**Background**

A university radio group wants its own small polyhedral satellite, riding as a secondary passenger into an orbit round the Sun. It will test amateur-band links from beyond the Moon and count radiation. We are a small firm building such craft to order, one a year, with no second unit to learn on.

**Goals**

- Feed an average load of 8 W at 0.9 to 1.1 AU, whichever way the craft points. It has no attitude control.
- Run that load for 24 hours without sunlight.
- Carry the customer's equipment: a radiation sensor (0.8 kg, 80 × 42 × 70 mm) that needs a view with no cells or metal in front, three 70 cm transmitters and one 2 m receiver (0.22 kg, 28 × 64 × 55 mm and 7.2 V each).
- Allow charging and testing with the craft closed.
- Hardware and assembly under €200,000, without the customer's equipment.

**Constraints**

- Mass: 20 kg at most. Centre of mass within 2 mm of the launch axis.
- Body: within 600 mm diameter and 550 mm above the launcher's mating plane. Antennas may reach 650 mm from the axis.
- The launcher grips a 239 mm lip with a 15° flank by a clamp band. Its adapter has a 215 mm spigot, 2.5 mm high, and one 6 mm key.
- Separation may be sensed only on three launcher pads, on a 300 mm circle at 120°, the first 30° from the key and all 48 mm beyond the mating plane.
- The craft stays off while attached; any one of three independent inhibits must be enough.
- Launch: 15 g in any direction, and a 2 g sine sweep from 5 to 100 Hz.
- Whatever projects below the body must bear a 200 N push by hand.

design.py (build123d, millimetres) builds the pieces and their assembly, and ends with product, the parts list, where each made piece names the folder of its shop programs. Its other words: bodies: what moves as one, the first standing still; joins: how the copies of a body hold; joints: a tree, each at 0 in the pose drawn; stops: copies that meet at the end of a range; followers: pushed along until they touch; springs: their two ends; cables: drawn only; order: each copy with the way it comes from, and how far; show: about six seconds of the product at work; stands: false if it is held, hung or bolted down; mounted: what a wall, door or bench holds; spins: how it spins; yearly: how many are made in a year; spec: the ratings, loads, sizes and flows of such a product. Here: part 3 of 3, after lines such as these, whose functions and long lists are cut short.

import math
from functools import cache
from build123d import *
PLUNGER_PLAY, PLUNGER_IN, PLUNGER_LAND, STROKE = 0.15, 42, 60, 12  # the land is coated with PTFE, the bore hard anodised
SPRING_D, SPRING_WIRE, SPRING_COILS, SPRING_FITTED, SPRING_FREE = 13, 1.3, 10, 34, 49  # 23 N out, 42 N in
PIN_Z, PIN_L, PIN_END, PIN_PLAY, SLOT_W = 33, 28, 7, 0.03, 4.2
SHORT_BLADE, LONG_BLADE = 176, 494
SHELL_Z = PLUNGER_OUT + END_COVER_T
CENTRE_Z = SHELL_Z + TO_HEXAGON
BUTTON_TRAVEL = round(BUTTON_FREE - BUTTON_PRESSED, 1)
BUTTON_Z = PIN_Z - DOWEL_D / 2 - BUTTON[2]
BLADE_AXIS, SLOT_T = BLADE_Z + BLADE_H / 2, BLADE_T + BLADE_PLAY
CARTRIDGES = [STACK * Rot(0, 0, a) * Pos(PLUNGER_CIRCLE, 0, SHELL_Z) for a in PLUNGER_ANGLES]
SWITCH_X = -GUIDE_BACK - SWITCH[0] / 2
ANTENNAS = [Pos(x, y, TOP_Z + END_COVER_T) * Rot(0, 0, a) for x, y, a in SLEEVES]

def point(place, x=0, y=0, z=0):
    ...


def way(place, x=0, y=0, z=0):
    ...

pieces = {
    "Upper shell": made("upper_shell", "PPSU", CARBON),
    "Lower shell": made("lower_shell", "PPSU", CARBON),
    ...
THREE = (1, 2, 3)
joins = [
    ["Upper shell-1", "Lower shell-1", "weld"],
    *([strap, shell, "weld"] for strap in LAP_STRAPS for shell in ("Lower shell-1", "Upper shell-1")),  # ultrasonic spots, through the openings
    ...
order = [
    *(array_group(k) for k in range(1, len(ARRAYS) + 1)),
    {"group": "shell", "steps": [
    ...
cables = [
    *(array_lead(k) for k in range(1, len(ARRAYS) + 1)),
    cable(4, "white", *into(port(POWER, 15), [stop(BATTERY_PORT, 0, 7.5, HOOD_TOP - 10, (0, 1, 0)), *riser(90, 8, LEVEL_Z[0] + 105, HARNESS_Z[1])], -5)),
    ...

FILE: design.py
product = {
    "name": "Polyhedral deep-space probe",
    "yearly": 1,
    "pieces": pieces,
    "bodies": {"probe": [], **{f"plunger {k}": [f"Plunger-{k}", f"Cross pin-{k}"] for k in THREE}, **{f"button {k}": [f"Switch button-{k}"] for k in THREE}},
    "joins": joins,
    "joints": [
        *({"name": f"plunger {k}", "type": "slide", "on": "probe", "moves": f"plunger {k}", "at": point(c, z=PIN_Z), "axis": [0, 0, 1], "range": [0, STROKE]} for k, c in zip(THREE, CARTRIDGES)),
        *({"name": f"button {k}", "type": "slide", "on": "probe", "moves": f"button {k}", "at": point(c, SWITCH_X, 0, BUTTON_Z), "axis": [0, 0, 1], "range": [0, BUTTON_TRAVEL]} for k, c in zip(THREE, CARTRIDGES)),
    ],
    "stops": [{"joint": f"plunger {k}", "at": end, "between": [f"Cross pin-{k}", f"Plunger guide-{k}"]} for k in THREE for end in (0, STROKE)],
    "followers": [{"joint": f"button {k}", "between": [f"Switch button-{k}", f"Cross pin-{k}"], "toward": 1} for k in THREE],
    "springs": [{"copy": f"Plunger spring-{k}", "from": [f"plunger {k}", point(c, z=PLUNGER_IN)], "to": ["probe", point(c, z=PLUNGER_IN + SPRING_FITTED)]} for k, c in zip(THREE, CARTRIDGES)],
    "cables": cables,
    "order": order,
    "spins": {"axis": [0, 0, 1], "at": [0, 0, CENTRE_Z]},
    "show": [
        {"move": {f"plunger {k}": STROKE for k in THREE}, "seconds": 1},
        {"move": {f"plunger {k}": 0 for k in THREE}, "seconds": 0.5},
        {"move": {"spin": 360}, "seconds": 5, "steady": True},
    ],
    "stands": False,
    "mounted": ["Separation ring-1"],
    # The launch is taken as 15 g, vibration included, on what each deck carries, and as the root moment of its resonance on the long blade; the plungers also bear a hand's push at their tips
    "spec": {"grams": 16000, "volts": 7.2, "watts": 8, "hot": {"Battery heater-1": 25}, "loads": [
        *({"on": "Long blade-1", "newtons": 14, "way": way(ANTENNAS[3], *heading), "at": point(ANTENNAS[3], LONG_BLADE / 2, 0, BLADE_AXIS)} for heading in ((0, 1, 0), (0, 0, -1))),
        *({"on": name, "newtons": round(15 * 9.81 * kg), "way": heading} for name, kg in (("Lower deck-1", 2), ("Upper deck-1", 2.6), ("Battery base-1", 2.5)) for heading in ([1, 0, 0], [0, 0, -1])),
        *({"on": "Plunger-1", "newtons": 200, "way": way(CARTRIDGES[0], *heading), "at": point(CARTRIDGES[0], z=-SHELL_Z)} for heading in ((1, 0, 0), (0, 1, 0), (0, 0, 1))),
    ]},
}
